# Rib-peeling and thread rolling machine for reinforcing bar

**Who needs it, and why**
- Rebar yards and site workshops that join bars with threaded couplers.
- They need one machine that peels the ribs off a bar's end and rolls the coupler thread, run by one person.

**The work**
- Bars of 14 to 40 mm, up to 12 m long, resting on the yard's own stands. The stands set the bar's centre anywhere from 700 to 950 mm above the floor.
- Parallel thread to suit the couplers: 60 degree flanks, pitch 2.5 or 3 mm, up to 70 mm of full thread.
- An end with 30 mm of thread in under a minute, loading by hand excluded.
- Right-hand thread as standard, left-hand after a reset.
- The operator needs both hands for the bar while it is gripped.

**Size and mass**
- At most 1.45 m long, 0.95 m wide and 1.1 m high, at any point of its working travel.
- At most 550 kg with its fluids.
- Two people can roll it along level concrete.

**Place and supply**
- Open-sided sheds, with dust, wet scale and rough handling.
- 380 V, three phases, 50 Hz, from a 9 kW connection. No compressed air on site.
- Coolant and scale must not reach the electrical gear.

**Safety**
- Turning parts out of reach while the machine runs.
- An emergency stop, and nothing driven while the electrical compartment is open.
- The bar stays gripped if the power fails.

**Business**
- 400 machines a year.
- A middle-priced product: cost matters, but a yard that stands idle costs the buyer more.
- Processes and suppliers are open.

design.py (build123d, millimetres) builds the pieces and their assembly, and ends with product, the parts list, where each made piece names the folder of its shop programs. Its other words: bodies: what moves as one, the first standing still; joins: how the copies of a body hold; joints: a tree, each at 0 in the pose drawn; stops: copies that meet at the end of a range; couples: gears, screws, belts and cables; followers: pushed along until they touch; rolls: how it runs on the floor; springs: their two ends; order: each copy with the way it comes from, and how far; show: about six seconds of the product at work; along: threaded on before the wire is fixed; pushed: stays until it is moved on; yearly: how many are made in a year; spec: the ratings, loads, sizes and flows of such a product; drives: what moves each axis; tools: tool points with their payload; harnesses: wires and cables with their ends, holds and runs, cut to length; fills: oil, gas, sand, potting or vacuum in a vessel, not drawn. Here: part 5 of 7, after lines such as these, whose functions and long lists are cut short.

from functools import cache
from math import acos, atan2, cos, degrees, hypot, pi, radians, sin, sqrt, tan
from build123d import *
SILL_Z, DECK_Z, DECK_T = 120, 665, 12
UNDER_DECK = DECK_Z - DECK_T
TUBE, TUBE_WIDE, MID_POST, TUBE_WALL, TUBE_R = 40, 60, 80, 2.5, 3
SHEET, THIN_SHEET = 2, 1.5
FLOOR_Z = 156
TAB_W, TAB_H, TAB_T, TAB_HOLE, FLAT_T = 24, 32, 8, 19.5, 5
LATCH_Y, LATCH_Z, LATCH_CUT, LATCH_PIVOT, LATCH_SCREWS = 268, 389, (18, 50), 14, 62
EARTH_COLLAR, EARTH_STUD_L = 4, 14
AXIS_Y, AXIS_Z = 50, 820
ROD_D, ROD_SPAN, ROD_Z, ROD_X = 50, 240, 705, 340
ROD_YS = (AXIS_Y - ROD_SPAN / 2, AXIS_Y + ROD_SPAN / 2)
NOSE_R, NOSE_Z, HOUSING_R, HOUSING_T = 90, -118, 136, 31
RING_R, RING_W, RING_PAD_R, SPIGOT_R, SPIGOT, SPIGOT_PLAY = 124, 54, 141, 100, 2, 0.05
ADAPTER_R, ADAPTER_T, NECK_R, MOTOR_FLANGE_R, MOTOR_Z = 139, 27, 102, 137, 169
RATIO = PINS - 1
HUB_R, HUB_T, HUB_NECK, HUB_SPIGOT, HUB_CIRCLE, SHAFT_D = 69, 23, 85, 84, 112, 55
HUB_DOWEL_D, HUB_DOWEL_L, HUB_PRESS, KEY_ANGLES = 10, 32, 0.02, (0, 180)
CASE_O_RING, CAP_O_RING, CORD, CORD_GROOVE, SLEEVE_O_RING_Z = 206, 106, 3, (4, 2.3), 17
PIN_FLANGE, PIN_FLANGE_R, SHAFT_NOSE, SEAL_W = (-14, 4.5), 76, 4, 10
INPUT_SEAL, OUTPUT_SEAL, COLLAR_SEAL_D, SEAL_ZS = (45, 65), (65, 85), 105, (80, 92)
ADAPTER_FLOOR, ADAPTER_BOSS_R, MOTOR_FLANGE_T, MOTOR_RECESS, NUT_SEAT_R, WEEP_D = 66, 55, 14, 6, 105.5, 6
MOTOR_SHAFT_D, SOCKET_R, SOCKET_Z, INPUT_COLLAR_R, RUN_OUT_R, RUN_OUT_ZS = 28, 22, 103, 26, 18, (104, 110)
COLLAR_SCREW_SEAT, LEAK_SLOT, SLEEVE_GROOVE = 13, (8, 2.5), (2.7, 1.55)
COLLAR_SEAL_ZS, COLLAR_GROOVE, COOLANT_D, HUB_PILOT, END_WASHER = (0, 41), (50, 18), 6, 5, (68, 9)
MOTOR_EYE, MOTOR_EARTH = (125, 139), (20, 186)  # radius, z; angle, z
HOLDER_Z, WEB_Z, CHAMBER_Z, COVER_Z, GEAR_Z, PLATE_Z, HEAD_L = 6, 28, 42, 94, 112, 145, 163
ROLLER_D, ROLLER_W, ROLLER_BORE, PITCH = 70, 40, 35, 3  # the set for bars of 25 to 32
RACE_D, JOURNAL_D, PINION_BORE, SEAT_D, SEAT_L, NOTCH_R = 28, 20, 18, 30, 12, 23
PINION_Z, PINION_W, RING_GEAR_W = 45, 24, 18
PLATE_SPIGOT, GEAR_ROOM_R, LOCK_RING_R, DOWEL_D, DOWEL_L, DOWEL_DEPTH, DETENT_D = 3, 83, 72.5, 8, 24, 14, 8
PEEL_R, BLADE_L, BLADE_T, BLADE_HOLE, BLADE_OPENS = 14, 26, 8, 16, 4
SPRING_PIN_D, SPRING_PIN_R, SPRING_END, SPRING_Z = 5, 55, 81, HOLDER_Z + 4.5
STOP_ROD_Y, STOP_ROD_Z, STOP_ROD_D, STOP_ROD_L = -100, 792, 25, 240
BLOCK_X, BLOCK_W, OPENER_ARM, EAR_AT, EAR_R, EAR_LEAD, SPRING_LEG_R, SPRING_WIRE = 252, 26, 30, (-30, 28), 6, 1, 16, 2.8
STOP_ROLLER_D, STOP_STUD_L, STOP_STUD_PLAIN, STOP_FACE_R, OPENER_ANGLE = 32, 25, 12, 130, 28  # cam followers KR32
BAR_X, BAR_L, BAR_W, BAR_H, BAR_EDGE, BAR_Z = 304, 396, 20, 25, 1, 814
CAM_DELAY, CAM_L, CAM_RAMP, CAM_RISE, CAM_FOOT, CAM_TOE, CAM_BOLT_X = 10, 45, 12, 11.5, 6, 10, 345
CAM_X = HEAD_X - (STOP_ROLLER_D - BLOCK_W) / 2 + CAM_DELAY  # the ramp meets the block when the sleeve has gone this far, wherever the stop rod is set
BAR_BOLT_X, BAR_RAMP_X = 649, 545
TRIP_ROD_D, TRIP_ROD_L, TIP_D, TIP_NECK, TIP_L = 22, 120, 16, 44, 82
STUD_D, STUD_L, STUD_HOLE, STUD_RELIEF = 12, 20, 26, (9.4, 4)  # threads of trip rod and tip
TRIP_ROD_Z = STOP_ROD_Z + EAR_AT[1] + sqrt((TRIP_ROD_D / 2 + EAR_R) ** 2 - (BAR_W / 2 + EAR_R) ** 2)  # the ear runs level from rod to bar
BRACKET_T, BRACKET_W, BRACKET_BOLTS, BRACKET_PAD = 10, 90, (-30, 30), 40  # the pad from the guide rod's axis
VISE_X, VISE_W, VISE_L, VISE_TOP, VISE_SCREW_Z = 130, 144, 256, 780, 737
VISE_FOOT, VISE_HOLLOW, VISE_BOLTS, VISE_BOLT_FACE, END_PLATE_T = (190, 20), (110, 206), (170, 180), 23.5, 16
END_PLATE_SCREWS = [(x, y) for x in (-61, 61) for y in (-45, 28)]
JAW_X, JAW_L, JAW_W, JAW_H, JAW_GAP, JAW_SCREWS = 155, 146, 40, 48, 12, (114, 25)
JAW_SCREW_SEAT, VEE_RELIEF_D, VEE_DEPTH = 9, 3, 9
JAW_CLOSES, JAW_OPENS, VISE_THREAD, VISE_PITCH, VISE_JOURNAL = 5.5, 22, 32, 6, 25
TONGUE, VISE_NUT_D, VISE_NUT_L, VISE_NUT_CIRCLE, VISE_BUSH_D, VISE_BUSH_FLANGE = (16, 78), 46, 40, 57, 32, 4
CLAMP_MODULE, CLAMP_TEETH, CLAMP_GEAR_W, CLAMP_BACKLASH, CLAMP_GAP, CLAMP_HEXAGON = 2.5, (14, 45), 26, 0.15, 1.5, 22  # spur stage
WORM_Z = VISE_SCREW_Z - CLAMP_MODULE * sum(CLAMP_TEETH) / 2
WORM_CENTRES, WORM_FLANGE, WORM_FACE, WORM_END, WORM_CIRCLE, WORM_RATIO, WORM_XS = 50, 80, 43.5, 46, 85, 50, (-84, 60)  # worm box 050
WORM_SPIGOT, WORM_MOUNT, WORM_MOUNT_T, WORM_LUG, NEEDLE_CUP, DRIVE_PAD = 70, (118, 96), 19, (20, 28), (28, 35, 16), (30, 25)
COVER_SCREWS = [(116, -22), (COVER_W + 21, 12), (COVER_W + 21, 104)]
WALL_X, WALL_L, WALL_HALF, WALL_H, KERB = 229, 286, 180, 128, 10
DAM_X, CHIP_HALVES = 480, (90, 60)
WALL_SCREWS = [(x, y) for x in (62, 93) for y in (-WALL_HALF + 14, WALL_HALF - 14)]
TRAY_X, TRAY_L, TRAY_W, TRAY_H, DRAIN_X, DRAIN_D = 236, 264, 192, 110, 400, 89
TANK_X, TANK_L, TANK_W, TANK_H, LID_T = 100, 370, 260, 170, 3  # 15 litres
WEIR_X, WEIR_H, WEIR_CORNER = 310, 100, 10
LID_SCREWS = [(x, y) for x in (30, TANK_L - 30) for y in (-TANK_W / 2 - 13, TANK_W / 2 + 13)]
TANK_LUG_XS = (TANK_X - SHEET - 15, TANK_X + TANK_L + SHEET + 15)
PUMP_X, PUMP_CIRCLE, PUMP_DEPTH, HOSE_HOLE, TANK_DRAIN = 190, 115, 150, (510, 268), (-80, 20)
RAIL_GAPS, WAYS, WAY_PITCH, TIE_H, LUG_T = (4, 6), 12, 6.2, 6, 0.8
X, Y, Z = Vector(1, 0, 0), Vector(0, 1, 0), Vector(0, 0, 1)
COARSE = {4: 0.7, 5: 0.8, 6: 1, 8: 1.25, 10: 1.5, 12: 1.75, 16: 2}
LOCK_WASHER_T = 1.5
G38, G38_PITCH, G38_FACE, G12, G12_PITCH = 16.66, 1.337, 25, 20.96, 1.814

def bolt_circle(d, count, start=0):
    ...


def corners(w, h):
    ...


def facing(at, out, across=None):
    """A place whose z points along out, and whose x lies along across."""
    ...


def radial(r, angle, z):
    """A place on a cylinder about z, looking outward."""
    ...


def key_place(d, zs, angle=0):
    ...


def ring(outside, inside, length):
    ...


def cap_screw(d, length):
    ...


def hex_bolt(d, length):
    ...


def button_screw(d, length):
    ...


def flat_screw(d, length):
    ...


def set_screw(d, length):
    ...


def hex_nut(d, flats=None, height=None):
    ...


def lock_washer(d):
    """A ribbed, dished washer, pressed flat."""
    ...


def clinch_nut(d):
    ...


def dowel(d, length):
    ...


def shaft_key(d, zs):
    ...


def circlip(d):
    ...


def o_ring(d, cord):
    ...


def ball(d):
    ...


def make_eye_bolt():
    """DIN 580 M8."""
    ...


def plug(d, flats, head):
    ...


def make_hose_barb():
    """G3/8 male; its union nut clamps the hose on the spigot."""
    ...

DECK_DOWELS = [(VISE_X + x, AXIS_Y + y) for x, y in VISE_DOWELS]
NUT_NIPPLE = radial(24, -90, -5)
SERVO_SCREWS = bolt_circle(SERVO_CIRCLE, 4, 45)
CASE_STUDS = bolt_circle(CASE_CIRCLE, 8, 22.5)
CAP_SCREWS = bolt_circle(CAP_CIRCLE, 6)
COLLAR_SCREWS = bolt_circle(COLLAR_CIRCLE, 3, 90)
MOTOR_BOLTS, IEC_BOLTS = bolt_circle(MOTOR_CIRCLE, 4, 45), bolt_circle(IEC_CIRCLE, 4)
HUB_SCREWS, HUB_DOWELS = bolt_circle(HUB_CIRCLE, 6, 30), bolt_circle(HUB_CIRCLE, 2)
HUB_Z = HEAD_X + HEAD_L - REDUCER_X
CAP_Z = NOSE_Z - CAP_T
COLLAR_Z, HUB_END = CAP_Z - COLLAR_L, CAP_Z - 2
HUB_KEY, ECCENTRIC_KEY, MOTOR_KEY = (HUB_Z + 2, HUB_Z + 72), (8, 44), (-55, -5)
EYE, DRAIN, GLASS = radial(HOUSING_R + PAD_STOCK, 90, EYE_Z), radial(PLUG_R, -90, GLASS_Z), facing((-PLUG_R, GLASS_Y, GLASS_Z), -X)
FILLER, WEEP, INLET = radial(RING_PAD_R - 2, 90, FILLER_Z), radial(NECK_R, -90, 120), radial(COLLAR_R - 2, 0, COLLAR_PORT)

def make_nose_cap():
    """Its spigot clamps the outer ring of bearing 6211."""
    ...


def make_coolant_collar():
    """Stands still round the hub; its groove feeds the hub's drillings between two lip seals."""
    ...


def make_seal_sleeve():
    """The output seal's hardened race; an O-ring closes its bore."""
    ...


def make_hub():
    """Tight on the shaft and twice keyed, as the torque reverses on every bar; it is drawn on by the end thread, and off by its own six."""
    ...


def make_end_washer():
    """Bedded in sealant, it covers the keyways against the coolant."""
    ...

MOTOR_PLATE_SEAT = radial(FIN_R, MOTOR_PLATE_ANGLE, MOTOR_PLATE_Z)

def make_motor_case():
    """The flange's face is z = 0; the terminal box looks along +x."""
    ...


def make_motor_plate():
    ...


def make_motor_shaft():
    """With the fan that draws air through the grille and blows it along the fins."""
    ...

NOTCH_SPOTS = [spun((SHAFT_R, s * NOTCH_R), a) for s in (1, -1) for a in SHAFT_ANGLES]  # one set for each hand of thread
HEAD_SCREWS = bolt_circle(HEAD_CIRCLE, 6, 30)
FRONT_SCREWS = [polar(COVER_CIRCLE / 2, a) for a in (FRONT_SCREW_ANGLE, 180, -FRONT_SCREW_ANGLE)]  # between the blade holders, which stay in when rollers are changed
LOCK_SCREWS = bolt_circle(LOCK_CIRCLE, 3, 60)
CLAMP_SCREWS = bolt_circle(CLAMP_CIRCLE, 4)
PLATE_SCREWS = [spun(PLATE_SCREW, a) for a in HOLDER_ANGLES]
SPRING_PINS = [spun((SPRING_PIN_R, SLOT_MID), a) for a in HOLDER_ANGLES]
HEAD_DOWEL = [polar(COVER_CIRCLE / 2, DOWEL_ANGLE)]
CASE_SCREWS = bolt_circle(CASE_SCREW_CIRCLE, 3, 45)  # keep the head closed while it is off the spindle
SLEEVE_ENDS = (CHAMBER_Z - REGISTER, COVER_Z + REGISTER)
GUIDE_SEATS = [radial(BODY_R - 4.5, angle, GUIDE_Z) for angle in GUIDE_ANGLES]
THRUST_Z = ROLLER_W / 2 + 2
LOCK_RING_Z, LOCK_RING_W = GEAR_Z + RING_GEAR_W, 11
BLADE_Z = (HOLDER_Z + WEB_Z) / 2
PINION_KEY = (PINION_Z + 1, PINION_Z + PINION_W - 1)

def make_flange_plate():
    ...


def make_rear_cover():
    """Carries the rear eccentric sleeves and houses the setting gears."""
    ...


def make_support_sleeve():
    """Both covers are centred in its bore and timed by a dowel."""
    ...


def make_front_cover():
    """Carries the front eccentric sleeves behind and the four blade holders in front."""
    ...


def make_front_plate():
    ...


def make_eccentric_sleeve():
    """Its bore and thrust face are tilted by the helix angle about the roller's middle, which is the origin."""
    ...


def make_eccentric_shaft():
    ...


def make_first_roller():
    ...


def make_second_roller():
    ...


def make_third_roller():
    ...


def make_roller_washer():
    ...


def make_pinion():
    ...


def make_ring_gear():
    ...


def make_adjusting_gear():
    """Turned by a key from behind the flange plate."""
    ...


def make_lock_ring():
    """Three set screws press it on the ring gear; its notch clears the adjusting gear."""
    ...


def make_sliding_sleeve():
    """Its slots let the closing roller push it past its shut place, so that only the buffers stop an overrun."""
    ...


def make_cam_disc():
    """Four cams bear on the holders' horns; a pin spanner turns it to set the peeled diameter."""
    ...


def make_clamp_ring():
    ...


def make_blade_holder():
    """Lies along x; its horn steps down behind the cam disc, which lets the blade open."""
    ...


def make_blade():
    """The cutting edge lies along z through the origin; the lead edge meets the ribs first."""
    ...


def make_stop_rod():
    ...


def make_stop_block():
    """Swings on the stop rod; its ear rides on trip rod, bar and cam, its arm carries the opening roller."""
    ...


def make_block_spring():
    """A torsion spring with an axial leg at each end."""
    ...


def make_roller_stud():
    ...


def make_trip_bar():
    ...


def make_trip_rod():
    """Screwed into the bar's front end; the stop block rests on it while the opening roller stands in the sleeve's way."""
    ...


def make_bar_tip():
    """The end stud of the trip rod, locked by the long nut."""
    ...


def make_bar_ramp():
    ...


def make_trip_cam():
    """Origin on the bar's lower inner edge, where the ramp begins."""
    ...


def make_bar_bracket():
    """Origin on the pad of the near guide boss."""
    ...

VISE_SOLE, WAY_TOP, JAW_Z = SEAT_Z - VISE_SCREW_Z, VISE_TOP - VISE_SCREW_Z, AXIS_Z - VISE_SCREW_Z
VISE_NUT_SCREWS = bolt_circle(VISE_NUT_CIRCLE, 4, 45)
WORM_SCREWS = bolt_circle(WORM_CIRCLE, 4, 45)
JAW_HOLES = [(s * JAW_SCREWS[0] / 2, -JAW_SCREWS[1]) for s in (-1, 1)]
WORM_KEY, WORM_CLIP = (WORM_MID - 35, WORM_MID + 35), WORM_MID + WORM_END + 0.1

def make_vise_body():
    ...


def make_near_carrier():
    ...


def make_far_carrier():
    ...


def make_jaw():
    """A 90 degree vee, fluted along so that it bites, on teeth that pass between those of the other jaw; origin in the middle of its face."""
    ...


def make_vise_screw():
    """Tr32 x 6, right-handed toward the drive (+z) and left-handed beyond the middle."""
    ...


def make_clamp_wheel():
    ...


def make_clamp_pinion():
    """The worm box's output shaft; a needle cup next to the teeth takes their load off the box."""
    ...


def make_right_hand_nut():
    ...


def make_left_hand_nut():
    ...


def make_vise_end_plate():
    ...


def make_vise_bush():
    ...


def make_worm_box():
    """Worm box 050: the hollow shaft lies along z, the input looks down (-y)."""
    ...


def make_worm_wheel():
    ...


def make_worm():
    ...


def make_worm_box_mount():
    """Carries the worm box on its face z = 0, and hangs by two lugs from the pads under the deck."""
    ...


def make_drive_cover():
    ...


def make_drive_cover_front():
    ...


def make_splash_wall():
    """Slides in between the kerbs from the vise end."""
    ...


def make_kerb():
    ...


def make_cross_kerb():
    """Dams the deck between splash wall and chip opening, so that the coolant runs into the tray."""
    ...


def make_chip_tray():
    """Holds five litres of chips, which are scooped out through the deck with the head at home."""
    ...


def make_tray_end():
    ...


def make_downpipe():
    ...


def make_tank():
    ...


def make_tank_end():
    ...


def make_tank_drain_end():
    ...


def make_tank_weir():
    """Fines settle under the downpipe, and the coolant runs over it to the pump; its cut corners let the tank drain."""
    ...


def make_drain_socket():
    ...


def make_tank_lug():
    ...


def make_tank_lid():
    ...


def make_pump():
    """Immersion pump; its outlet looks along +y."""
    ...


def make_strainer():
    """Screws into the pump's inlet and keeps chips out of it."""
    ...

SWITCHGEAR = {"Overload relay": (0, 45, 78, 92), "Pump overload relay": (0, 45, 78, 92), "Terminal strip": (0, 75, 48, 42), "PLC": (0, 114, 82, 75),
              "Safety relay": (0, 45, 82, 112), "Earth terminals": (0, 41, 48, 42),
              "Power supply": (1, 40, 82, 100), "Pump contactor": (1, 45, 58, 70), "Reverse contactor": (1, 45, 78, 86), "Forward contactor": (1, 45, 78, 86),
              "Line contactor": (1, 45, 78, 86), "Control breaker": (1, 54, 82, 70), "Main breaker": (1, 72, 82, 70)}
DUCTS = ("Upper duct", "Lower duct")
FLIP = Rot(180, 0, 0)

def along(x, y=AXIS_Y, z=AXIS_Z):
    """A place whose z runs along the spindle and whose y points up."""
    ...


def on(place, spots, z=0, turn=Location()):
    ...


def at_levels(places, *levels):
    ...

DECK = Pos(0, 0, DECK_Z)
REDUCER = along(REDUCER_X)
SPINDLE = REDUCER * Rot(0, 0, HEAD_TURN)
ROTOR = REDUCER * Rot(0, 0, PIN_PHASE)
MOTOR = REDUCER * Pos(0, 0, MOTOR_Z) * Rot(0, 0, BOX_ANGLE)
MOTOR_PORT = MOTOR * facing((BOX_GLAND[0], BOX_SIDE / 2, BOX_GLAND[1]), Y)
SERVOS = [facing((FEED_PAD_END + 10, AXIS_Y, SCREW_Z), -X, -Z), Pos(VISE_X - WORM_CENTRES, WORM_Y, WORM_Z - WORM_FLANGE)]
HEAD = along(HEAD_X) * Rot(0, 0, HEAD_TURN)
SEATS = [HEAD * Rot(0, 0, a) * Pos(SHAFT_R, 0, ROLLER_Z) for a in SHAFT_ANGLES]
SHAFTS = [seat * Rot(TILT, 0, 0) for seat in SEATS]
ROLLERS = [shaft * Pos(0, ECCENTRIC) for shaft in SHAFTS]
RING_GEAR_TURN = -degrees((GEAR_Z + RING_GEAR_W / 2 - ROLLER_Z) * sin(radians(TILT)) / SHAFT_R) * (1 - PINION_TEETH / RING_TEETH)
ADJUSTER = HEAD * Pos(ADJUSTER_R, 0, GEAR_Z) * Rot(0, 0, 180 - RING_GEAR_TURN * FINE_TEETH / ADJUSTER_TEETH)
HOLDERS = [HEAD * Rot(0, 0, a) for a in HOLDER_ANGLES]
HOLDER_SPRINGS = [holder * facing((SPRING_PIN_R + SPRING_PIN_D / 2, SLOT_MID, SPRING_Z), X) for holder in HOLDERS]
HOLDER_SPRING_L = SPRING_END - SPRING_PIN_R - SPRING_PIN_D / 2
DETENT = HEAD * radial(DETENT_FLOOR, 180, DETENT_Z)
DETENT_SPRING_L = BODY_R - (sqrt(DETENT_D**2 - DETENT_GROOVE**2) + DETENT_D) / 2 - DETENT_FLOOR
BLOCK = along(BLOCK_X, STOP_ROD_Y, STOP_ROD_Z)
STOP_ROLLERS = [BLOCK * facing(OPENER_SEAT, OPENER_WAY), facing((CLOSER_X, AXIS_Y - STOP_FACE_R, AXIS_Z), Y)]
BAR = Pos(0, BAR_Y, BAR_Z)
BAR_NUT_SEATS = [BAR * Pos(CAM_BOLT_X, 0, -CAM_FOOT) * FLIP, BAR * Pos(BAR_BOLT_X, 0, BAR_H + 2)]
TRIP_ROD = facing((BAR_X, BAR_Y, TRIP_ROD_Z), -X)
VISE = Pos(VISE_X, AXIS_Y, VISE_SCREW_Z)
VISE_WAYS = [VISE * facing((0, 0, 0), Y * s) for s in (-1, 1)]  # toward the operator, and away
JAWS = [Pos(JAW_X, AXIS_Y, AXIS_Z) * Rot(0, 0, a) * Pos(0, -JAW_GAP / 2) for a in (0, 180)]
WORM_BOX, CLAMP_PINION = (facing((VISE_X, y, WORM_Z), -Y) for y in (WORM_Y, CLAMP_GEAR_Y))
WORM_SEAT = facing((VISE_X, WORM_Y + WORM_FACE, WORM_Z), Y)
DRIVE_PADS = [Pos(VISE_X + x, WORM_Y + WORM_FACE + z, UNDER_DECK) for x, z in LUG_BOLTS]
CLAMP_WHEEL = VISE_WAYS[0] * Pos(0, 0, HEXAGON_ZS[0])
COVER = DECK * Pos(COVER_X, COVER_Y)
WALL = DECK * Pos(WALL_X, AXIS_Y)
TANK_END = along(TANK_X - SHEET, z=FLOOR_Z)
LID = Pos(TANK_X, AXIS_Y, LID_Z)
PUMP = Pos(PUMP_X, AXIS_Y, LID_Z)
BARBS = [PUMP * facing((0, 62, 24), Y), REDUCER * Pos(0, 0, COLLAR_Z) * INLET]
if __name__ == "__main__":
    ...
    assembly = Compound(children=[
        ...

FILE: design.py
        REDUCER * Pos(0, 0, SEAL_ZS[0]) * ring(*INPUT_SEAL[::-1], SEAL_W),  # Input seal-1
        REDUCER * Pos(0, 0, CAP_Z + 2) * ring(*OUTPUT_SEAL[::-1], SEAL_W),  # Output seal-1
        REDUCER * Pos(0, 0, HUB_END) * make_seal_sleeve(),  # Seal sleeve-1
        REDUCER * Pos(0, 0, CAP_Z) * make_nose_cap(),  # Nose cap-1
        *[place * o_ring(CASE_O_RING, CORD) for place in at_levels([REDUCER], CORD_GROOVE[1] / 2, RING_W - CORD_GROOVE[1] / 2)],  # Case O-ring
        REDUCER * Pos(0, 0, NOSE_Z - CORD_GROOVE[1] / 2) * o_ring(CAP_O_RING, CORD),  # Cap O-ring-1
        REDUCER * Pos(0, 0, HUB_END + SLEEVE_O_RING_Z) * o_ring(SHAFT_D, 2),  # Sleeve O-ring-1
        *[place * cap_screw(8, 25) for place in on(REDUCER, CAP_SCREWS, CAP_Z + 9, FLIP)],  # Nose cap screw
        REDUCER * Pos(0, 0, COLLAR_Z) * make_coolant_collar(),  # Coolant collar-1
        *[place * cap_screw(5, 50) for place in on(REDUCER, COLLAR_SCREWS, COLLAR_Z + COLLAR_SCREW_SEAT, FLIP)],  # Collar screw
        *[place * ring(COLLAR_SEAL_D, HUB_NECK, SEAL_W) for place in at_levels([REDUCER * Pos(0, 0, COLLAR_Z)], *COLLAR_SEAL_ZS)],  # Collar seal
        SPINDLE * Pos(0, 0, HUB_Z) * make_hub(),  # Hub-1
        *[place * shaft_key(SHAFT_D, HUB_KEY) for place in [SPINDLE * key_place(SHAFT_D, HUB_KEY, a) for a in KEY_ANGLES]],  # Hub key
        *[place * dowel(HUB_DOWEL_D, HUB_DOWEL_L) for place in on(SPINDLE, HUB_DOWELS, HUB_Z - HUB_DOWEL_L / 2)],  # Hub dowel
        SPINDLE * Pos(0, 0, HUB_Z - HUB_PILOT - END_WASHER[1]) * make_end_washer(),  # End washer-1
        SPINDLE * Pos(0, 0, HUB_Z - HUB_PILOT - END_WASHER[1]) * FLIP * flat_screw(12, 35),  # End screw-1
        REDUCER * FILLER * plug(10, 19, 5),  # Filler plug-1
        REDUCER * DRAIN * plug(10, 14, 6),  # Drain plug-1
        REDUCER * GLASS * plug(20, 26, 7),  # Sight glass-1
        *[place * make_eye_bolt() for place in [REDUCER * EYE * Rot(0, 0, 15), MOTOR * radial(MOTOR_EYE[0], -90, MOTOR_EYE[1])]],  # Eye bolt
        MOTOR * make_motor_case(),  # Motor case-1
        MOTOR * MOTOR_PLATE_SEAT * make_motor_plate(),  # Motor plate-1
        ROTOR * Pos(0, 0, MOTOR_Z) * make_motor_shaft(),  # Motor shaft-1
        ROTOR * Pos(0, 0, MOTOR_Z) * key_place(MOTOR_SHAFT_D, MOTOR_KEY, 90) * shaft_key(MOTOR_SHAFT_D, MOTOR_KEY),  # Motor key-1
        *[place * lock_washer(12) for place in on(REDUCER, MOTOR_BOLTS, MOTOR_Z + MOTOR_FLANGE_T)],  # Motor washer
        *[place * hex_bolt(12, 30) for place in on(REDUCER, MOTOR_BOLTS, MOTOR_Z + MOTOR_FLANGE_T + LOCK_WASHER_T)],  # Motor bolt
        # head
        HEAD * make_flange_plate(),  # Flange plate-1
        *[place * cap_screw(10, 25) for place in on(HEAD, HUB_SCREWS, PLATE_Z + 8, FLIP)],  # Hub screw
        HEAD * make_rear_cover(),  # Rear cover-1
        HEAD * make_support_sleeve(),  # Support sleeve-1
        *[place * cap_screw(10, 80) for place in on(HEAD, HEAD_SCREWS, HEAD_L)],  # Head screw
        *[place * cap_screw(6, 55) for place in on(HEAD, CASE_SCREWS, PLATE_Z - 7)],  # Rear cover screw
        *[place * dowel(DOWEL_D, DOWEL_L) for place in at_levels(on(HEAD, HEAD_DOWEL, -DOWEL_L / 2), *SLEEVE_ENDS[::-1])],  # Head dowel
        HEAD * make_front_cover(),  # Front cover-1
        *[place * flat_screw(10, 30) for place in on(HEAD, FRONT_SCREWS, WEB_Z, FLIP)],  # Front cover screw
        *[place * make_eccentric_sleeve() for place in SEATS + [seat * FLIP for seat in SEATS]],  # Eccentric sleeve
        *[place * button_screw(5, 6) for place in on(HEAD, NOTCH_SPOTS[:3], COVER_Z, FLIP) + on(HEAD, NOTCH_SPOTS[:3], CHAMBER_Z)],  # Notch screw
        *[place * make_eccentric_shaft() for place in SHAFTS],  # Eccentric shaft
        ROLLERS[0] * make_first_roller(),  # First roller-1
        ROLLERS[1] * make_second_roller(),  # Second roller-1
        ROLLERS[2] * make_third_roller(),  # Third roller-1
        *[place * ring(ROLLER_BORE - 0.03, RACE_D + 0.01, ROLLER_W / 2 - 0.1) for place in at_levels(ROLLERS, 0.05, 0.05 - ROLLER_W / 2)],  # Needle cage
        *[place * make_roller_washer() for place in at_levels(ROLLERS, THRUST_Z - 1.95, 0.05 - THRUST_Z)],  # Roller washer
        *[place * make_pinion() for place in at_levels(SHAFTS, PINION_Z)],  # Pinion
        *[place * shaft_key(PINION_BORE, PINION_KEY) for place in [shaft * key_place(PINION_BORE, PINION_KEY, a) for shaft in SHAFTS for a in KEY_ANGLES]],  # Pinion key
        *[place * circlip(PINION_BORE) for place in at_levels(SHAFTS, PINION_Z + PINION_W + 0.05)],  # Circlip
        HEAD * Pos(0, 0, GEAR_Z) * Rot(0, 0, RING_GEAR_TURN) * make_ring_gear(),  # Ring gear-1
        ADJUSTER * make_adjusting_gear(),  # Adjusting gear-1
        HEAD * Pos(0, 0, LOCK_RING_Z) * make_lock_ring(),  # Lock ring-1
        *[place * set_screw(16, 25) for place in on(HEAD, LOCK_SCREWS, LOCK_RING_Z + LOCK_RING_W + 25)],  # Lock screw
        *[place * make_blade_holder() for place in HOLDERS],  # Blade holder
        *[place * make_blade() for place in [holder * Pos(PEEL_R, 0, BLADE_Z) for holder in HOLDERS]],  # Blade
        *[place * flat_screw(6, 16) for place in [holder * facing((PEEL_R + BLADE_HOLE, 0, BLADE_Z), -Y) for holder in HOLDERS]],  # Blade screw
        *[place * ring(8, 6.2, HOLDER_SPRING_L) for place in HOLDER_SPRINGS],  # Holder spring
        HEAD * make_front_plate(),  # Front plate-1
        *[place * dowel(SPRING_PIN_D, 14) for place in on(HEAD, SPRING_PINS)],  # Spring pin
        *[place * flat_screw(6, 16) for place in on(HEAD, PLATE_SCREWS, 0, FLIP)],  # Front plate screw
        HEAD * make_sliding_sleeve(),  # Sliding sleeve-1
        *[place * cap_screw(10, 12) for place in [HEAD * seat for seat in GUIDE_SEATS]],  # Guide screw

        DETENT * ring(7.8, 5.4, DETENT_SPRING_L),  # Detent spring-1
        DETENT * Pos(0, 0, DETENT_SPRING_L + DETENT_D / 2) * ball(DETENT_D),  # Detent ball-1
        HEAD * make_cam_disc(),  # Cam disc-1
        HEAD * make_clamp_ring(),  # Clamp ring-1
        *[place * flat_screw(6, 20) for place in on(HEAD, CLAMP_SCREWS, 0, FLIP)],  # Clamp ring screw
        # blade stops
        BLOCK * make_stop_rod(),  # Stop rod-1
        Pos(ROD_X + 7, STOP_ROD_Y, STOP_ROD_Z + STOP_ROD_D / 2 + 12) * set_screw(8, 12),  # Stop rod set screw-1
        BLOCK * make_stop_block(),  # Stop block-1
        BLOCK * Pos(0, 0, BLOCK_W) * make_block_spring(),  # Block spring-1
        *[place * make_roller_stud() for place in STOP_ROLLERS],  # Roller stud
        *[place * ring(STOP_ROLLER_D, 18.06, 14) for place in at_levels(STOP_ROLLERS, 1)],  # Stop roller
        BAR * Pos(BAR_X, 0) * make_trip_bar(),  # Trip bar-1
        BAR * Pos(BAR_RAMP_X, 0, BAR_H) * make_bar_ramp(),  # Bar ramp-1
        TRIP_ROD * make_trip_rod(),  # Trip rod-1
        TRIP_ROD * Pos(0, 0, TRIP_ROD_L) * make_bar_tip(),  # Bar tip-1
        TRIP_ROD * Pos(0, 0, TRIP_ROD_L) * hex_nut(STUD_D, 18, 36),  # Tip nut-1
        BAR * Pos(CAM_X, BAR_W / 2) * make_trip_cam(),  # Trip cam-1
        *[place * ring(20, 10.5, 2) for place in on(BAR, [(CAM_BOLT_X, 0), (BAR_BOLT_X, 0)], BAR_H)],  # Bar washer
        BAR * Pos(CAM_BOLT_X, 0, BAR_H + 2) * hex_bolt(10, 45),  # Cam bolt-1
        BAR * Pos(BAR_BOLT_X, 0, -BRACKET_T) * FLIP * hex_bolt(10, 50),  # Bar bolt-1
        *[place * lock_washer(10) for place in BAR_NUT_SEATS],  # Bar lock washer
        *[place * hex_nut(10) for place in at_levels(BAR_NUT_SEATS, LOCK_WASHER_T)],  # Bar nut
        *[place * cap_screw(8, 20) for place in on(BAR, [(BAR_BOLT_X + x, 0) for x in BRACKET_BOLTS], -BRACKET_T, FLIP)],  # Bar screw
        along(BAR_BOLT_X, ROD_YS[0] - BRACKET_PAD, ROD_Z) * make_bar_bracket(),  # Bar bracket-1
        *[place * hex_bolt(10, 20) for place in [facing((BAR_BOLT_X + x, ROD_YS[0] - BRACKET_PAD - BRACKET_T, ROD_Z), -Y) for x in BRACKET_BOLTS]],  # Bracket bolt
        # vise
        VISE * make_vise_body(),  # Vise body-1
        *[place * cap_screw(12, 35) for place in on(VISE, corners(*VISE_BOLTS), VISE_SOLE + VISE_FOOT[1])],  # Vise bolt
        *[place * dowel(DOWEL_D, 28) for place in on(DECK, DECK_DOWELS, -DECK_T)],  # Vise dowel
        VISE * make_near_carrier(),  # Near carrier-1
        VISE * make_far_carrier(),  # Far carrier-1
        *[place * make_jaw() for place in JAWS],  # Jaw
        *[place * cap_screw(8, 50) for place in [at for jaw in JAWS for at in on(jaw, JAW_HOLES, JAW_H / 2 - JAW_SCREW_SEAT)]],  # Jaw screw
        VISE_WAYS[0] * make_vise_screw(),  # Vise screw-1
        VISE_WAYS[0] * Pos(0, 0, TONGUE[1]) * make_right_hand_nut(),  # Right-hand nut-1
        VISE_WAYS[1] * Pos(0, 0, TONGUE[1]) * make_left_hand_nut(),  # Left-hand nut-1
        *[place * cap_screw(6, 16) for place in [at for way in VISE_WAYS for at in on(way, VISE_NUT_SCREWS, TONGUE[1] + 8)]],  # Vise nut screw
        *[place * make_vise_end_plate() for place in at_levels(VISE_WAYS, VISE_L / 2)],  # Vise end plate
        *[place * make_vise_bush() for place in at_levels(VISE_WAYS, VISE_L / 2)],  # Vise bush
        *[place * cap_screw(10, 25) for place in [at for way in VISE_WAYS for at in on(way, END_PLATE_SCREWS, VISE_L / 2 + END_PLATE_T - 10)]],  # End plate screw
        WORM_BOX * make_worm_box(),  # Worm box-1
        WORM_BOX * make_worm_wheel(),  # Worm wheel-1
        SERVOS[1] * make_worm(),  # Worm-1
        CLAMP_PINION * make_clamp_pinion(),  # Clamp pinion-1
        CLAMP_PINION * key_place(VISE_JOURNAL, WORM_KEY) * shaft_key(VISE_JOURNAL, WORM_KEY),  # Worm key-1
        CLAMP_PINION * Pos(0, 0, WORM_CLIP + 0.05) * circlip(VISE_JOURNAL),  # Worm circlip-1
        CLAMP_WHEEL * make_clamp_wheel(),  # Clamp wheel-1
        CLAMP_WHEEL * Pos(0, 0, CLAMP_GEAR_W) * ring(30, 10.5, 2.5),  # Clamp wheel washer-1
        CLAMP_WHEEL * Pos(0, 0, CLAMP_GEAR_W + 2.5) * hex_bolt(10, 20),  # Clamp wheel bolt-1
        WORM_SEAT * make_worm_box_mount(),  # Worm box mount-1
        WORM_SEAT * Pos(0, 0, WORM_MOUNT_T - NEEDLE_CUP[2]) * ring(NEEDLE_CUP[1], NEEDLE_CUP[0] + 0.02, NEEDLE_CUP[2]),  # Needle cup-1
        *[place * cap_screw(8, 20) for place in on(WORM_SEAT, WORM_SCREWS, WORM_MOUNT_T - 9)],  # Worm box screw
        *[place * cap_screw(10, 35) for place in [pad * FLIP * Pos(0, 0, UNDER_DECK - WORM_Z + WORM_MOUNT[1] / 2) for pad in DRIVE_PADS]],  # Worm mount screw
        COVER * make_drive_cover(),  # Drive cover-1
        COVER * make_drive_cover_front(),  # Drive cover front-1
        *[place * hex_bolt(6, 12) for place in on(COVER, COVER_SCREWS, THIN_SHEET)],  # Cover screw
        # coolant
        *[place * make_kerb() for place in [along(WALL_X, AXIS_Y + s * (WALL_HALF + KERB / 2 + 0.5), DECK_Z + KERB / 2) for s in (-1, 1)]],  # Kerb
        *[place * make_cross_kerb() for place in [facing((DAM_X, AXIS_Y + s * CHIP_HALVES[1], DECK_Z + KERB / 2), Y * s) for s in (-1, 1)]],  # Cross kerb
        WALL * make_splash_wall(),  # Splash wall-1
        *[place * button_screw(6, 12) for place in on(WALL, WALL_SCREWS, SHEET)],  # Wall screw
        Pos(TRAY_X, AXIS_Y, UNDER_DECK - TRAY_H) * make_chip_tray(),  # Chip tray-1
        *[place * make_tray_end() for place in [along(x, z=UNDER_DECK - TRAY_H) for x in (TRAY_X - SHEET, TRAY_X + TRAY_L)]],  # Tray end
        Pos(DRAIN_X, AXIS_Y, UNDER_DECK - TRAY_H) * FLIP * make_downpipe(),  # Downpipe-1
        Pos(TANK_X, AXIS_Y, FLOOR_Z) * make_tank(),  # Tank-1
        along(TANK_X + TANK_L, z=FLOOR_Z) * make_tank_end(),  # Tank end-1
        along(WEIR_X, z=FLOOR_Z + SHEET) * make_tank_weir(),  # Tank weir-1
        TANK_END * make_tank_drain_end(),  # Tank drain end-1
        TANK_END * Pos(*TANK_DRAIN) * FLIP * make_drain_socket(),  # Drain socket-1
        TANK_END * Pos(*TANK_DRAIN, -12) * FLIP * plug(G38, 19, 6),  # Tank plug-1
        *[place * make_tank_lug() for place in [Pos(x, AXIS_Y, FLOOR_Z) for x in TANK_LUG_XS]],  # Tank lug
        LID * make_tank_lid(),  # Tank lid-1
        *[place * hex_bolt(5, 10) for place in [Pos(x, AXIS_Y, FLOOR_Z + FLAT_T) for x in TANK_LUG_XS] + on(LID, LID_SCREWS)],  # Tank screw
        *[place * clinch_nut(5) for place in [Pos(x, AXIS_Y, FLOOR_Z - SHEET) * FLIP for x in TANK_LUG_XS] + on(LID, LID_SCREWS, -LID_T - SHEET, FLIP)],  # Tank nut
        PUMP * make_pump(),  # Pump-1
        PUMP * Pos(0, 0, -PUMP_DEPTH) * make_strainer(),  # Suction strainer-1
        *[place * cap_screw(6, 16) for place in on(PUMP, bolt_circle(PUMP_CIRCLE, 4, 45), 8)],  # Pump screw
        *[place * clinch_nut(6) for place in on(PUMP, bolt_circle(PUMP_CIRCLE, 4, 45), -LID_T, FLIP)],  # Pump nut
        *[place * make_hose_barb() for place in BARBS],  # Hose barb
    ])


# ---------------------------------------------------------------- product
S235, DC01, C45, IRON = "mild steel S235", "steel DC01", "steel C45", "cast iron"
ALLOY, CASE_STEEL, BEARING_STEEL = "alloy steel 42CrMo4", "case-hardening steel 16MnCr5", "bearing steel 100Cr6"
DARK, GREY, RED = "#33353a paint", "#424a52 paint", "#d23c2a paint"
BLACK, ZINC = "blackened steel", "zinc steel"
MOTOR_UNIT = "induction motor 380 V 5.5 kW 1440 rpm, frame 112 with reducer flange"
SERVO_UNIT = "servo motor 220 V 750 W 2.39 N m 3000 rpm, frame 80, absolute encoder"
WORM_UNIT, BALL_SCREW_UNIT = "worm gearbox 050, 50:1, input for servo 80", "ball screw 25 x 5 with flanged nut"
LATCH_UNIT, SCREEN_UNIT = "keyed cabinet latch with pop-out lever", "touch screen 7 inch 24 V 6 W"
STOP_UNIT, START_UNIT = "emergency stop switch 22 mm 24 V", "push button switch 16 mm 24 V"
SELECTOR_UNIT, ISOLATOR_UNIT = "selector switch 22 mm 24 V", "lockable rotary handle 64, for a hole of 22"
DOOR_SWITCH_UNIT = "limit switch 24 V, two contacts, with stainless plunger and cable"
SPINDLE_RPM, CLAMP_RATIO = 1440 / RATIO, CLAMP_TEETH[1] / CLAMP_TEETH[0]
CLAMP_TORQUE, CLAMP_FORCE = 235, 30000


def made(material, finish, *names):
    return {name: {"folder": name.lower().replace(" ", "_").replace("-", "_"), "material": material, "finish": finish} for name in names}


def bought(name, finish=None, grams=None, **more):
    return {key: value for key, value in {"bought": name, "finish": finish, "grams": grams, **more}.items() if value}


def point(place, *local):
    return [round(v, 3) for v in (place * Pos(*(local or (0, 0, 0)))).position]


def way(place, local=Z):
    return [round(v, 6) for v in (place * Pos(local)).position - place.position]


def tapped(d, mouths, depth, pitch=None):
    return [{"male": False, "d": d, "pitch": pitch or COARSE[d], "from": point(at), "to": point(at, 0, 0, -depth)} for at in mouths]


def stud(d, length, pitch=None, top=0):
    return [{"male": True, "d": d, "pitch": pitch or COARSE[d], "from": [0, 0, top], "to": [0, 0, top - length]}]


def copies(*names):
    """"Pin" is Pin-1, "Pin-2" is itself, and "Pin-1..4" is Pin-1 to Pin-4."""
    found = []
    for name in names:
        piece, _, numbers = name.rpartition("-")
        if name.startswith("@"):
            found.append(name)
        elif numbers[0].isdigit():
            first, _, last = numbers.partition("..")
            found += [f"{piece}-{k}" for k in range(int(first), int(last or first) + 1)]
        else:
            found.append(f"{name}-1")
    return found


def joined(how, host, *guests):
    return [[guest, *copies(host), how] for guest in copies(*guests)]


def paired(how, hosts, guests):
    return [[guest, host, how] for host, guest in zip(copies(hosts), copies(guests))]


def joint(name, kind, base, place, axis=Z, **more):
    return {"name": name, "type": kind, "on": base, "moves": name, "at": point(place), "axis": way(place, axis), **more}


def put(side, travel, *names):
    return {"put": copies(*names), "from": list(side), "travel": travel}


def each(name, places, travel, first=1, axis=Z):
    """One step a copy, each along its own axis."""
    return [put(way(at, axis), travel, f"{name}-{k}") for k, at in enumerate(places, first)]


def route(path, *names):
    return {"put": copies(*names), "path": [list(move) for move in path]}


def group(name, first, *steps):
    return {"group": name, "steps": [{"put": copies(*first) if isinstance(first, tuple) else copies(first)}, *steps]}


pieces = {
    **made(S235, DARK, "Corner post", "Middle post", "Long rail", "Socket rail", "End rail", "Door sill", "Deck beam", "Deck", "Plate boss", "Panel tab",
           "Latch keeper", "Switch pad", "Feed pad", "Tail pad", "Axle bracket", "Axle collar", "Bar bracket", "Kerb", "Cross kerb", "Slot kerb", "Downpipe", "Tank lug",
           "Tank lid", "Drain socket", "Support pad", "Vise pad", "Drive pad", "Upstand"),
    **made(DC01, DARK, "Floor", "Partition", "Cheek", "Supply cheek", "Chip tray", "Tray end", "Tank", "Tank end", "Tank drain end", "Tank weir", "Slot cover", "Screw guard"),
    **made(S235, "steel", "Axle"),  # coated with the frame, and bare only at its ends
    **made(S235, ZINC, "Cable bar"),
    **made(IRON, RED, "Wheel"),
    **made(DC01, RED, "Side panel", "Supply panel", "End panel", "Door", "Door stiffener", "Console base", "Console back", "Console end", "Console gland end",
           "Console face", "Drive cover", "Drive cover front", "Splash wall"),
    **made("foam", "black rubber", "Door seal", "Face seal", "Mount seal"),
    **made("galvanised steel DX51D", ZINC, "Mounting plate"),
    **made(C45, BLACK, "Coolant collar", "Hub", "End washer", "Flange plate", "Rear cover", "Support sleeve", "Front cover", "Lock ring", "Front plate",
           "Sliding sleeve", "Stop block", "Bar tip", "Trip cam", "Vise end plate"),
    **made("ductile iron", BLACK, "Near carrier", "Far carrier"),
    **made("ductile iron", DARK, "Rod support", "Stop post"),
    **made("hardened shaft steel", "steel", "Guide rod"),
    **made(C45, "steel", "Disc spacer", "Seal sleeve"),
    **made(S235, BLACK, "Nut bracket", "Feed motor mount", "Trip bar", "Worm box mount"),
    **made(IRON, GREY, "Reducer housing", "Motor adapter"),
    **made("ductile iron", GREY, "Pin ring"),
    **made(BEARING_STEEL, "steel", "Pin sleeve", "Roller washer"),
    **made("nitriding steel 31CrMoV9", "steel", "Cycloid disc"),
    **made(ALLOY, "steel", "Output shaft", "Input shaft", "Double eccentric", "Eccentric sleeve", "Pinion", "Ring gear", "Vise screw", "Clamp wheel"),
    **made(C45, GREY, "Nose cap"),
    **made(CASE_STEEL, "steel", "Eccentric shaft", "Clamp pinion"),
    **made("tool steel D2", "steel", "First roller", "Second roller", "Third roller"),
    **made(ALLOY, BLACK, "Adjusting gear", "Blade holder", "Cam disc", "Clamp ring", "Jaw"),
    **made("high-speed steel M2", "steel", "Blade"),
    **made(C45, "chrome", "Stop rod", "Trip rod"),
    **made(DC01, BLACK, "Bar ramp"),
    **made(IRON, DARK, "Vise body"),
    **made("bronze CuSn12", "phosphor bronze", "Right-hand nut", "Left-hand nut"),
    **made("aluminium 5052-H32", "aluminium", "Rating plate"),
    **made(S235, DARK, "Door strip"),
    "Post plug": bought("ribbed tube insert 60 x 40", "black plastic", 8, material="LDPE"),
    "Wheel washer": bought("ISO7089 M27"),
    "Split pin": bought("split pin ISO 1234 5 x 40", ZINC, 6, set=True),
    "Panel screw": bought("ISO4017 M6x10", ZINC),
    "Hinge pin": bought("weld-on hinge 10 x 40", DARK, 16, material=S235),
    "Hinge socket": bought("weld-on hinge 10 x 40", RED, 11, material=S235),
    "Door pull": bought("snap-in recessed pull 100 x 64", "chrome", 25, material="ABS"),
    "Latch body": bought(LATCH_UNIT, "chrome", 110, material="zinc", threads=tapped(4, on(Location(), [(0, s * LATCH_SCREWS / 2) for s in (-1, 1)], 4.5), 4.5)),
    "Latch lever": bought(LATCH_UNIT, "chrome", 35, material="zinc", threads=tapped(4, [Pos(0, 0, -11)], 10)),
    "Latch cam": bought("latch cam 24", ZINC, 10),
    "Latch cam washer": bought("ISO7089 M4"),
    "Latch cam screw": bought("ISO7380 M4x8"),
    "Latch screw": bought("ISO7380 M4x6"),
    "Door switch": bought(DOOR_SWITCH_UNIT, "grey plastic", 70),
    "Door plunger": bought(DOOR_SWITCH_UNIT, "steel", 9),
    "Door switch screw": bought("ISO4762 M5x25"),
    "Pedal socket": bought("panel socket 24 V 2 A, 3 poles, M24", "black plastic", 40, threads=stud(24, TUBE + 10, 1.5)),
    "Socket nut": bought("lock nut M24 x 1.5", "black plastic", 4, threads=tapped(24, [Pos(0, 0, 6)], 6, 1.5)),
    "Earth washer": bought("ISO7089 M6"),
    "Earth bolt": bought("ISO4017 M6x12", ZINC),
    "Cable bar washer": bought("ISO7089 M8"),
    "Cable bar bolt": bought("ISO4762 M8x25", ZINC),
    "Grommet": bought("grommet 40 x 12", "black rubber", 8, material="rubber NBR"),
    "Near grommet": bought("membrane grommet 40 x 2, for two cables", "black rubber", 9, material="rubber NBR"),
    "Far grommet": bought("membrane grommet 40 x 2, for one cable", "black rubber", 10, material="rubber NBR"),
    "Console screw": bought("ISO7380 M6x12"),
    "Face screw": bought("ISO4017 M5x10", ZINC),
    "Face nut": bought("CLINCH M5"),
    "Touch screen": bought(SCREEN_UNIT, "#2b2b2b plastic", 600),
    "Screen glass": bought(SCREEN_UNIT, "#74849a plastic", 40),
    "Screen clamp": bought("mounting clip of the touch screen", "black plastic", 5),
    "Stop switch": bought(STOP_UNIT, "chrome", 45, threads=stud(22, 14, 1)),
    "Stop mushroom": bought(STOP_UNIT, "#d8382c plastic", 10),
    "Start switch": bought(START_UNIT, "chrome", 18, threads=stud(16, 14, 1)),
    "Start plunger": bought(START_UNIT, "chrome", 3),
    "Selector switch": bought(SELECTOR_UNIT, "chrome", 45, threads=stud(22, 14, 1)),
    "Selector knob": bought(SELECTOR_UNIT, "black plastic", 6),
    "Isolator": bought(ISOLATOR_UNIT, "yellow plastic", 45, threads=stud(22, 14, 1)),
    "Isolator knob": bought(ISOLATOR_UNIT, "#d8382c plastic", 15),
    "Isolator block": bought("isolator switch 400 V 32 A, 4 poles", "grey plastic", 170),
    "Switch nut": bought("switch nut M22 x 1", ZINC, 6, threads=tapped(22, [Pos(0, 0, 4)], 4, 1)),
    "Start switch nut": bought("switch nut M16 x 1", ZINC, 3, threads=tapped(16, [Pos(0, 0, 3)], 3, 1)),
    "Gland": bought("cable gland M25 x 1.5", "black plastic", 18, threads=stud(25, 10, 1.5)),
    "Gland nut": bought("lock nut M25 x 1.5", "black plastic", 4, threads=tapped(25, [Pos(0, 0, 6)], 6, 1.5)),
    "Mounting plate screw": bought("ISO7380 M6x10"),
    "DIN rail": bought("DIN rail 35 x 7.5", ZINC, 130),
    **{name: bought("slotted wiring duct 40 x 60", "grey plastic", 100, material="PVC") for name in DUCTS},
    "Duct lid": bought("lid for wiring duct 40", "grey plastic", 30, material="PVC"),
    "Earth stud": bought("earthing weld stud M6 x 10 with collar", "steel", 6, material=S235, threads=stud(6, EARTH_STUD_L - EARTH_COLLAR, top=EARTH_STUD_L)),
    "Earth nut": bought("nut M6 with captive toothed lock washer", ZINC, 3, threads=tapped(6, [Pos(0, 0, 5.2)], 5.2)),
    "Tie mount": bought("self-adhesive cable tie mount 20 x 20", "white plastic", 1, material="ABS"),
    "Servo drive": bought("servo drive 220 V 750 W", "black plastic", 1100),
    "Switchgear screw": bought("ISO7380 M4x8"),
    "Switchgear nut": bought("CLINCH M4"),
    "Main breaker": bought("residual-current circuit breaker 400 V 20 A 30 mA, 4 poles, curve D", "white plastic", 480),
    "Control breaker": bought("circuit breaker 400 V 6 A, 3 poles and neutral", "white plastic", 330),
    "Line contactor": bought("contactor 400 V 18 A with mirror contact, coil 24 V", "grey plastic", 480),
    "Forward contactor": bought("contactor 400 V 18 A with two mirror contacts, coil 24 V", "grey plastic", 480),
    "Reverse contactor": bought("contactor 400 V 18 A with interlock and two mirror contacts, coil 24 V", "grey plastic", 490),
    "Overload relay": bought("thermal overload relay 400 V 9 to 13 A", "grey plastic", 200),
    "Pump contactor": bought("contactor 400 V 6 A, coil 24 V", "grey plastic", 220),
    "Pump overload relay": bought("thermal overload relay 400 V 0.16 to 0.25 A, trips on a lost phase", "grey plastic", 200),
    "Power supply": bought("power supply 220 V to 24 V 60 W", "grey plastic", 330),
    "Safety relay": bought("safety relay 24 V, two inputs of two channels, monitored reset, four safe outputs", "yellow plastic", 190),
    "PLC": bought("PLC 24 V, 14 inputs, 12 outputs, two pulse axes, two RS-485 ports", "grey plastic", 400),
    "Terminal strip": bought(f"terminal strip, {WAYS} ways of 4 mm2, three of them earthed to the rail", "grey plastic", 125),
    "Earth terminals": bought("earth terminals, 5 ways of 6 mm2", "green plastic", 110),
    "Support screw": bought("ISO4762 M10x35"),
    "Post set screw": bought("ISO4026 M6x6"),
    "Rod set screw": bought("ISO4026 M10x12"),
    "Guide bush": bought("bronze bush 50 x 58 x 50, bore D8, outside r6", "phosphor bronze", 295, material="phosphor bronze"),
    "Wiper": bought("wiper seal 50 x 58 x 5", "black rubber", 6, material="rubber NBR"),
    "Grease nipple": bought("grease nipple DIN 71412 M6", ZINC, 3, threads=stud(6, 5)),
    "Nut bracket screw": bought("ISO4762 M12x45"),
    "Buffer": bought("polyurethane buffer 25 x 10, stud M6", "black rubber", 11, material="rubber PU", threads=stud(6, 10)),
    "Slot cover screw": bought("ISO7380 M5x10 A2"),
    "Ball screw": bought(BALL_SCREW_UNIT, "steel", 950, threads=stud(20, 18, 1, 53)),
    "Ball nut": bought(BALL_SCREW_UNIT, "steel", 400, threads=tapped(6, [NUT_NIPPLE], 8)),
    "Ball nut screw": bought("ISO4762 M6x20 A2"),
    "Fixed support": bought("support bearing unit BK20", BLACK, 1150),
    "Fixed support ring": bought("support bearing unit BK20", "steel", 100),
    "Tail support": bought("support bearing unit BF20", BLACK, 700),
    "Screw support bolt": bought("ISO4762 M8x60"),
    "Feed lock nut": bought("bearing lock nut M20 x 1", BLACK, 25, threads=tapped(20, [Pos(0, 0, 11)], 11, 1)),
    "Coupling": bought("clamp coupling 40 x 50, bores 17 and 19", "aluminium", 150),
    "Feed mount screw": bought("ISO4762 M8x25"),
    "Servo case": bought(SERVO_UNIT, "black paint", 2550),
    "Servo shaft": bought(SERVO_UNIT, "steel", 275),
    "Servo key": bought("key DIN 6885 6 x 6 x 25", "steel", 7),
    "Servo screw": bought("ISO4762 M6x16"),
    "Guard bolt": bought("ISO4017 M6x10 A2"),
    "Case stud": bought("ROD M10x110", BLACK),
    "Case washer": bought("ribbed lock washer VS 10", GREY, 1.3),
    "Case nut": bought("ISO4032 M10", GREY),
    "Ring pin": bought("hardened dowel pin ISO 8734 12 x 50", "steel", 44),
    "Drive pin": bought("hardened dowel pin ISO 8734 16 x 60", "steel", 93),
    "Eccentric key": bought("key DIN 6885 8 x 7 x 36", "steel", 15),
    "Eccentric bearing": bought("roller bearing RN209 45 x 75 x 19, without outer ring", "steel", 330),
    "Front bearing inner": bought("BEARING 6211"),
    "Front bearing outer": bought("BEARING 6211"),
    "Rear bearing inner": bought("BEARING 6213"),
    "Rear bearing outer": bought("BEARING 6213"),
    "Pilot bearing inner": bought("BEARING 6304"),
    "Pilot bearing outer": bought("BEARING 6304"),
    "Input bearing inner": bought("BEARING 6209"),
    "Input bearing outer": bought("BEARING 6209"),
    "Input seal": bought("lip seal 45 x 65 x 10", "black rubber", 25, material="rubber NBR"),
    "Output seal": bought("lip seal 65 x 85 x 10", "black rubber", 35, material="rubber NBR"),
    "Nose cap screw": bought("ISO4762 M8x25"),
    "Case O-ring": bought(f"ORING {CASE_O_RING}x{CORD}", material="rubber NBR"),
    "Cap O-ring": bought(f"ORING {CAP_O_RING}x{CORD}", material="rubber NBR"),
    "Sleeve O-ring": bought(f"ORING {SHAFT_D}x2", material="rubber NBR"),
    "Collar screw": bought("ISO4762 M5x50"),
    "Collar seal": bought("lip seal 85 x 105 x 10", "black rubber", 45, material="rubber NBR"),
    "Hub key": bought("key DIN 6885 16 x 10 x 70", "steel", 84),
    "Hub dowel": bought("ISO2338 10x32"),
    "End screw": bought("ISO10642 M12x35"),
    "Filler plug": bought("breather plug M10 x 1", "brass", 16, threads=stud(10, 9, 1)),
    "Drain plug": bought("drain plug M10 x 1", ZINC, 14, threads=stud(10, 9, 1)),
    "Sight glass": bought("oil sight glass M20 x 1.5", GREY, 25, threads=stud(20, 9, 1.5)),
    "Eye bolt": bought("eye bolt DIN 580 M8", ZINC, 50, threads=stud(8, 13)),
    "Motor case": bought(MOTOR_UNIT, GREY, 46000, threads=tapped(8, [radial(MOTOR_EYE[0], -90, MOTOR_EYE[1])], 16) + tapped(25, [MOTOR.inverse() * MOTOR_PORT], 7, 1.5)),
    "Motor plate": bought(MOTOR_UNIT, "aluminium", 10),
    "Motor shaft": bought(MOTOR_UNIT, "steel", 1950),
    "Motor key": bought("key DIN 6885 8 x 7 x 50", "steel", 21),
    "Motor washer": bought("ribbed lock washer VS 12", ZINC, 1.4),
    "Motor bolt": bought("ISO4017 M12x30", ZINC),
    "Hub screw": bought("ISO4762 M10x25"),
    "Head screw": bought("ISO4762 M10x80", BLACK),
    "Rear cover screw": bought("ISO4762 M6x55"),
    "Head dowel": bought("ISO2338 8x24"),
    "Front cover screw": bought("ISO10642 M10x30"),
    "Notch screw": bought("ISO7380 M5x6"),
    "Needle cage": bought("needle bearing cage K28 x 35 x 20", "steel", 36),
    "Pinion key": bought("key DIN 6885 6 x 6 x 22", "steel", 6),
    "Circlip": bought("circlip DIN 471 18 x 1.2", BLACK, 1.4, flexible=True),
    "Lock screw": bought("ISO4026 M16x25", BLACK),
    "Blade screw": bought("ISO10642 M6x16"),
    "Holder spring": bought("compression spring 0.9 x 8, free length 38, stainless", "steel", 2),
    "Spring pin": bought("ISO2338 5x14"),
    "Front plate screw": bought("ISO10642 M6x16"),
    "Guide screw": bought("ISO4762 M10x12", BLACK),
    "Detent spring": bought("compression spring 1.2 x 7.8, free length 31, stainless", "steel", 2),
    "Detent ball": bought("stainless steel ball 8, hardened", "steel", 2),
    "Clamp ring screw": bought("ISO10642 M6x20"),
    "Stop rod set screw": bought("ISO4026 M8x12"),
    "Block spring": bought("torsion spring 2.8 x 35, 15 coils, axial legs, preloaded 90 degrees", BLACK, 73),
    "Roller stud": bought("cam follower bearing KR32", "steel", 50, threads=stud(12, STOP_STUD_L - STOP_STUD_PLAIN, 1.5, -STOP_STUD_PLAIN)),
    "Stop roller": bought("cam follower bearing KR32", "steel", 55),
    "Tip nut": bought("long nut DIN 6334 M12", ZINC, 50, threads=tapped(12, [Pos(0, 0, 36)], 36)),
    "Bar washer": bought("ISO7089 M10"),
    "Cam bolt": bought("ISO4017 M10x45", ZINC),
    "Bar bolt": bought("ISO4017 M10x50", ZINC),
    "Bar lock washer": bought("ribbed lock washer VS 10", ZINC, 1.3),
    "Bar nut": bought("ISO4032 M10", ZINC),
    "Bar screw": bought("ISO4762 M8x20"),
    "Bracket bolt": bought("ISO4017 M10x20"),
    "Vise bolt": bought("ISO4762 M12x35"),
    "Vise dowel": bought("ISO2338 8x28"),
    "Jaw screw": bought("ISO4762 M8x50", BLACK),
    "Vise nut screw": bought("ISO4762 M6x16"),
    "Vise bush": bought("flanged bronze bush 25 x 32 x 20", "phosphor bronze", 75, material="phosphor bronze"),
    "End plate screw": bought("ISO4762 M10x25"),
    "Worm box": bought(WORM_UNIT, "blue paint", 2300, threads=tapped(8, on(Location(), WORM_SCREWS, -WORM_FACE, FLIP), 14) + tapped(6, on(WORM_BOX.inverse() * SERVOS[1], SERVO_SCREWS, 12), 12)),
    "Worm wheel": bought(WORM_UNIT, "phosphor bronze", 850),
    "Worm": bought(WORM_UNIT, "steel", 350),
    "Worm key": bought("key DIN 6885 8 x 7 x 70", "steel", 30),
    "Worm box screw": bought("ISO4762 M8x20"),
    "Worm circlip": bought("circlip DIN 471 25 x 1.2", BLACK, 2.3, flexible=True),
    "Needle cup": bought("needle bearing HK2816 28 x 35 x 16", "steel", 30),
    "Clamp wheel washer": bought("large washer ISO 7093 10.5 x 30 x 2.5", ZINC, 12),
    "Clamp wheel bolt": bought("ISO4017 M10x20"),
    "Worm mount screw": bought("ISO4762 M10x35"),
    "Cover screw": bought("ISO4017 M6x12", ZINC),
    "Wall screw": bought("ISO7380 M6x12"),
    "Tank screw": bought("ISO4017 M5x10"),
    "Tank plug": bought("drain plug G3/8", "brass", 30, threads=stud(G38, 9, G38_PITCH)),
    "Tank nut": bought("CLINCH M5"),
    "Pump": bought("immersion coolant pump 380 V 40 W, 12 l/min", "grey paint", 3200,
                   threads=tapped(G38, [PUMP.inverse() * BARBS[0]], 13, G38_PITCH) + tapped(G12, [Pos(0, 0, -PUMP_DEPTH) * FLIP], 14, G12_PITCH)),
    "Suction strainer": bought("suction strainer G1/2, 60 x 14", "brass", 130, threads=stud(G12, 10, G12_PITCH, 10)),
    "Pump screw": bought("ISO4762 M6x16"),
    "Pump nut": bought("CLINCH M6"),
    "Hose barb": bought("hose fitting G3/8 with union nut, for hose 12 x 8", "brass", 55, threads=stud(G38, 9, G38_PITCH)),
}
for name in ["Isolator block", "Servo drive", "Overload relay", "Pump overload relay", *(unit for unit, (rail, *_) in SWITCHGEAR.items() if rail == 1)]:
    pieces[name]["bought"] += ", finger-safe terminals"  # mains can be live behind the open door
pieces["Reducer housing"]["threads"] = tapped(10, on(Location(), CASE_STUDS), 24)
pieces["Coolant collar"]["threads"] = tapped(G38, [INLET], 14, G38_PITCH)
pieces["Bar tip"]["threads"] = stud(STUD_D, STUD_L + TIP_NECK - STUD_RELIEF[1], top=TIP_NECK - STUD_RELIEF[1])
pieces["Trip rod"]["threads"] = stud(STUD_D, STUD_L - STUD_RELIEF[1], top=-STUD_RELIEF[1]) + tapped(STUD_D, [Pos(0, 0, TRIP_ROD_L)], STUD_HOLE)
pieces["Trip bar"]["threads"] = tapped(STUD_D, [facing((0, 0, TRIP_ROD_Z - BAR_Z), -X)], STUD_HOLE)

ROLLER_NAMES = ("First roller", "Second roller", "Third roller")
THREE, FOUR = (1, 2, 3), (1, 2, 3, 4)

# pin sleeves, needle cages, roller washers and disc spacer are free to turn, and are listed with the body that carries them
bodies = {
    "frame": copies("Deck"),
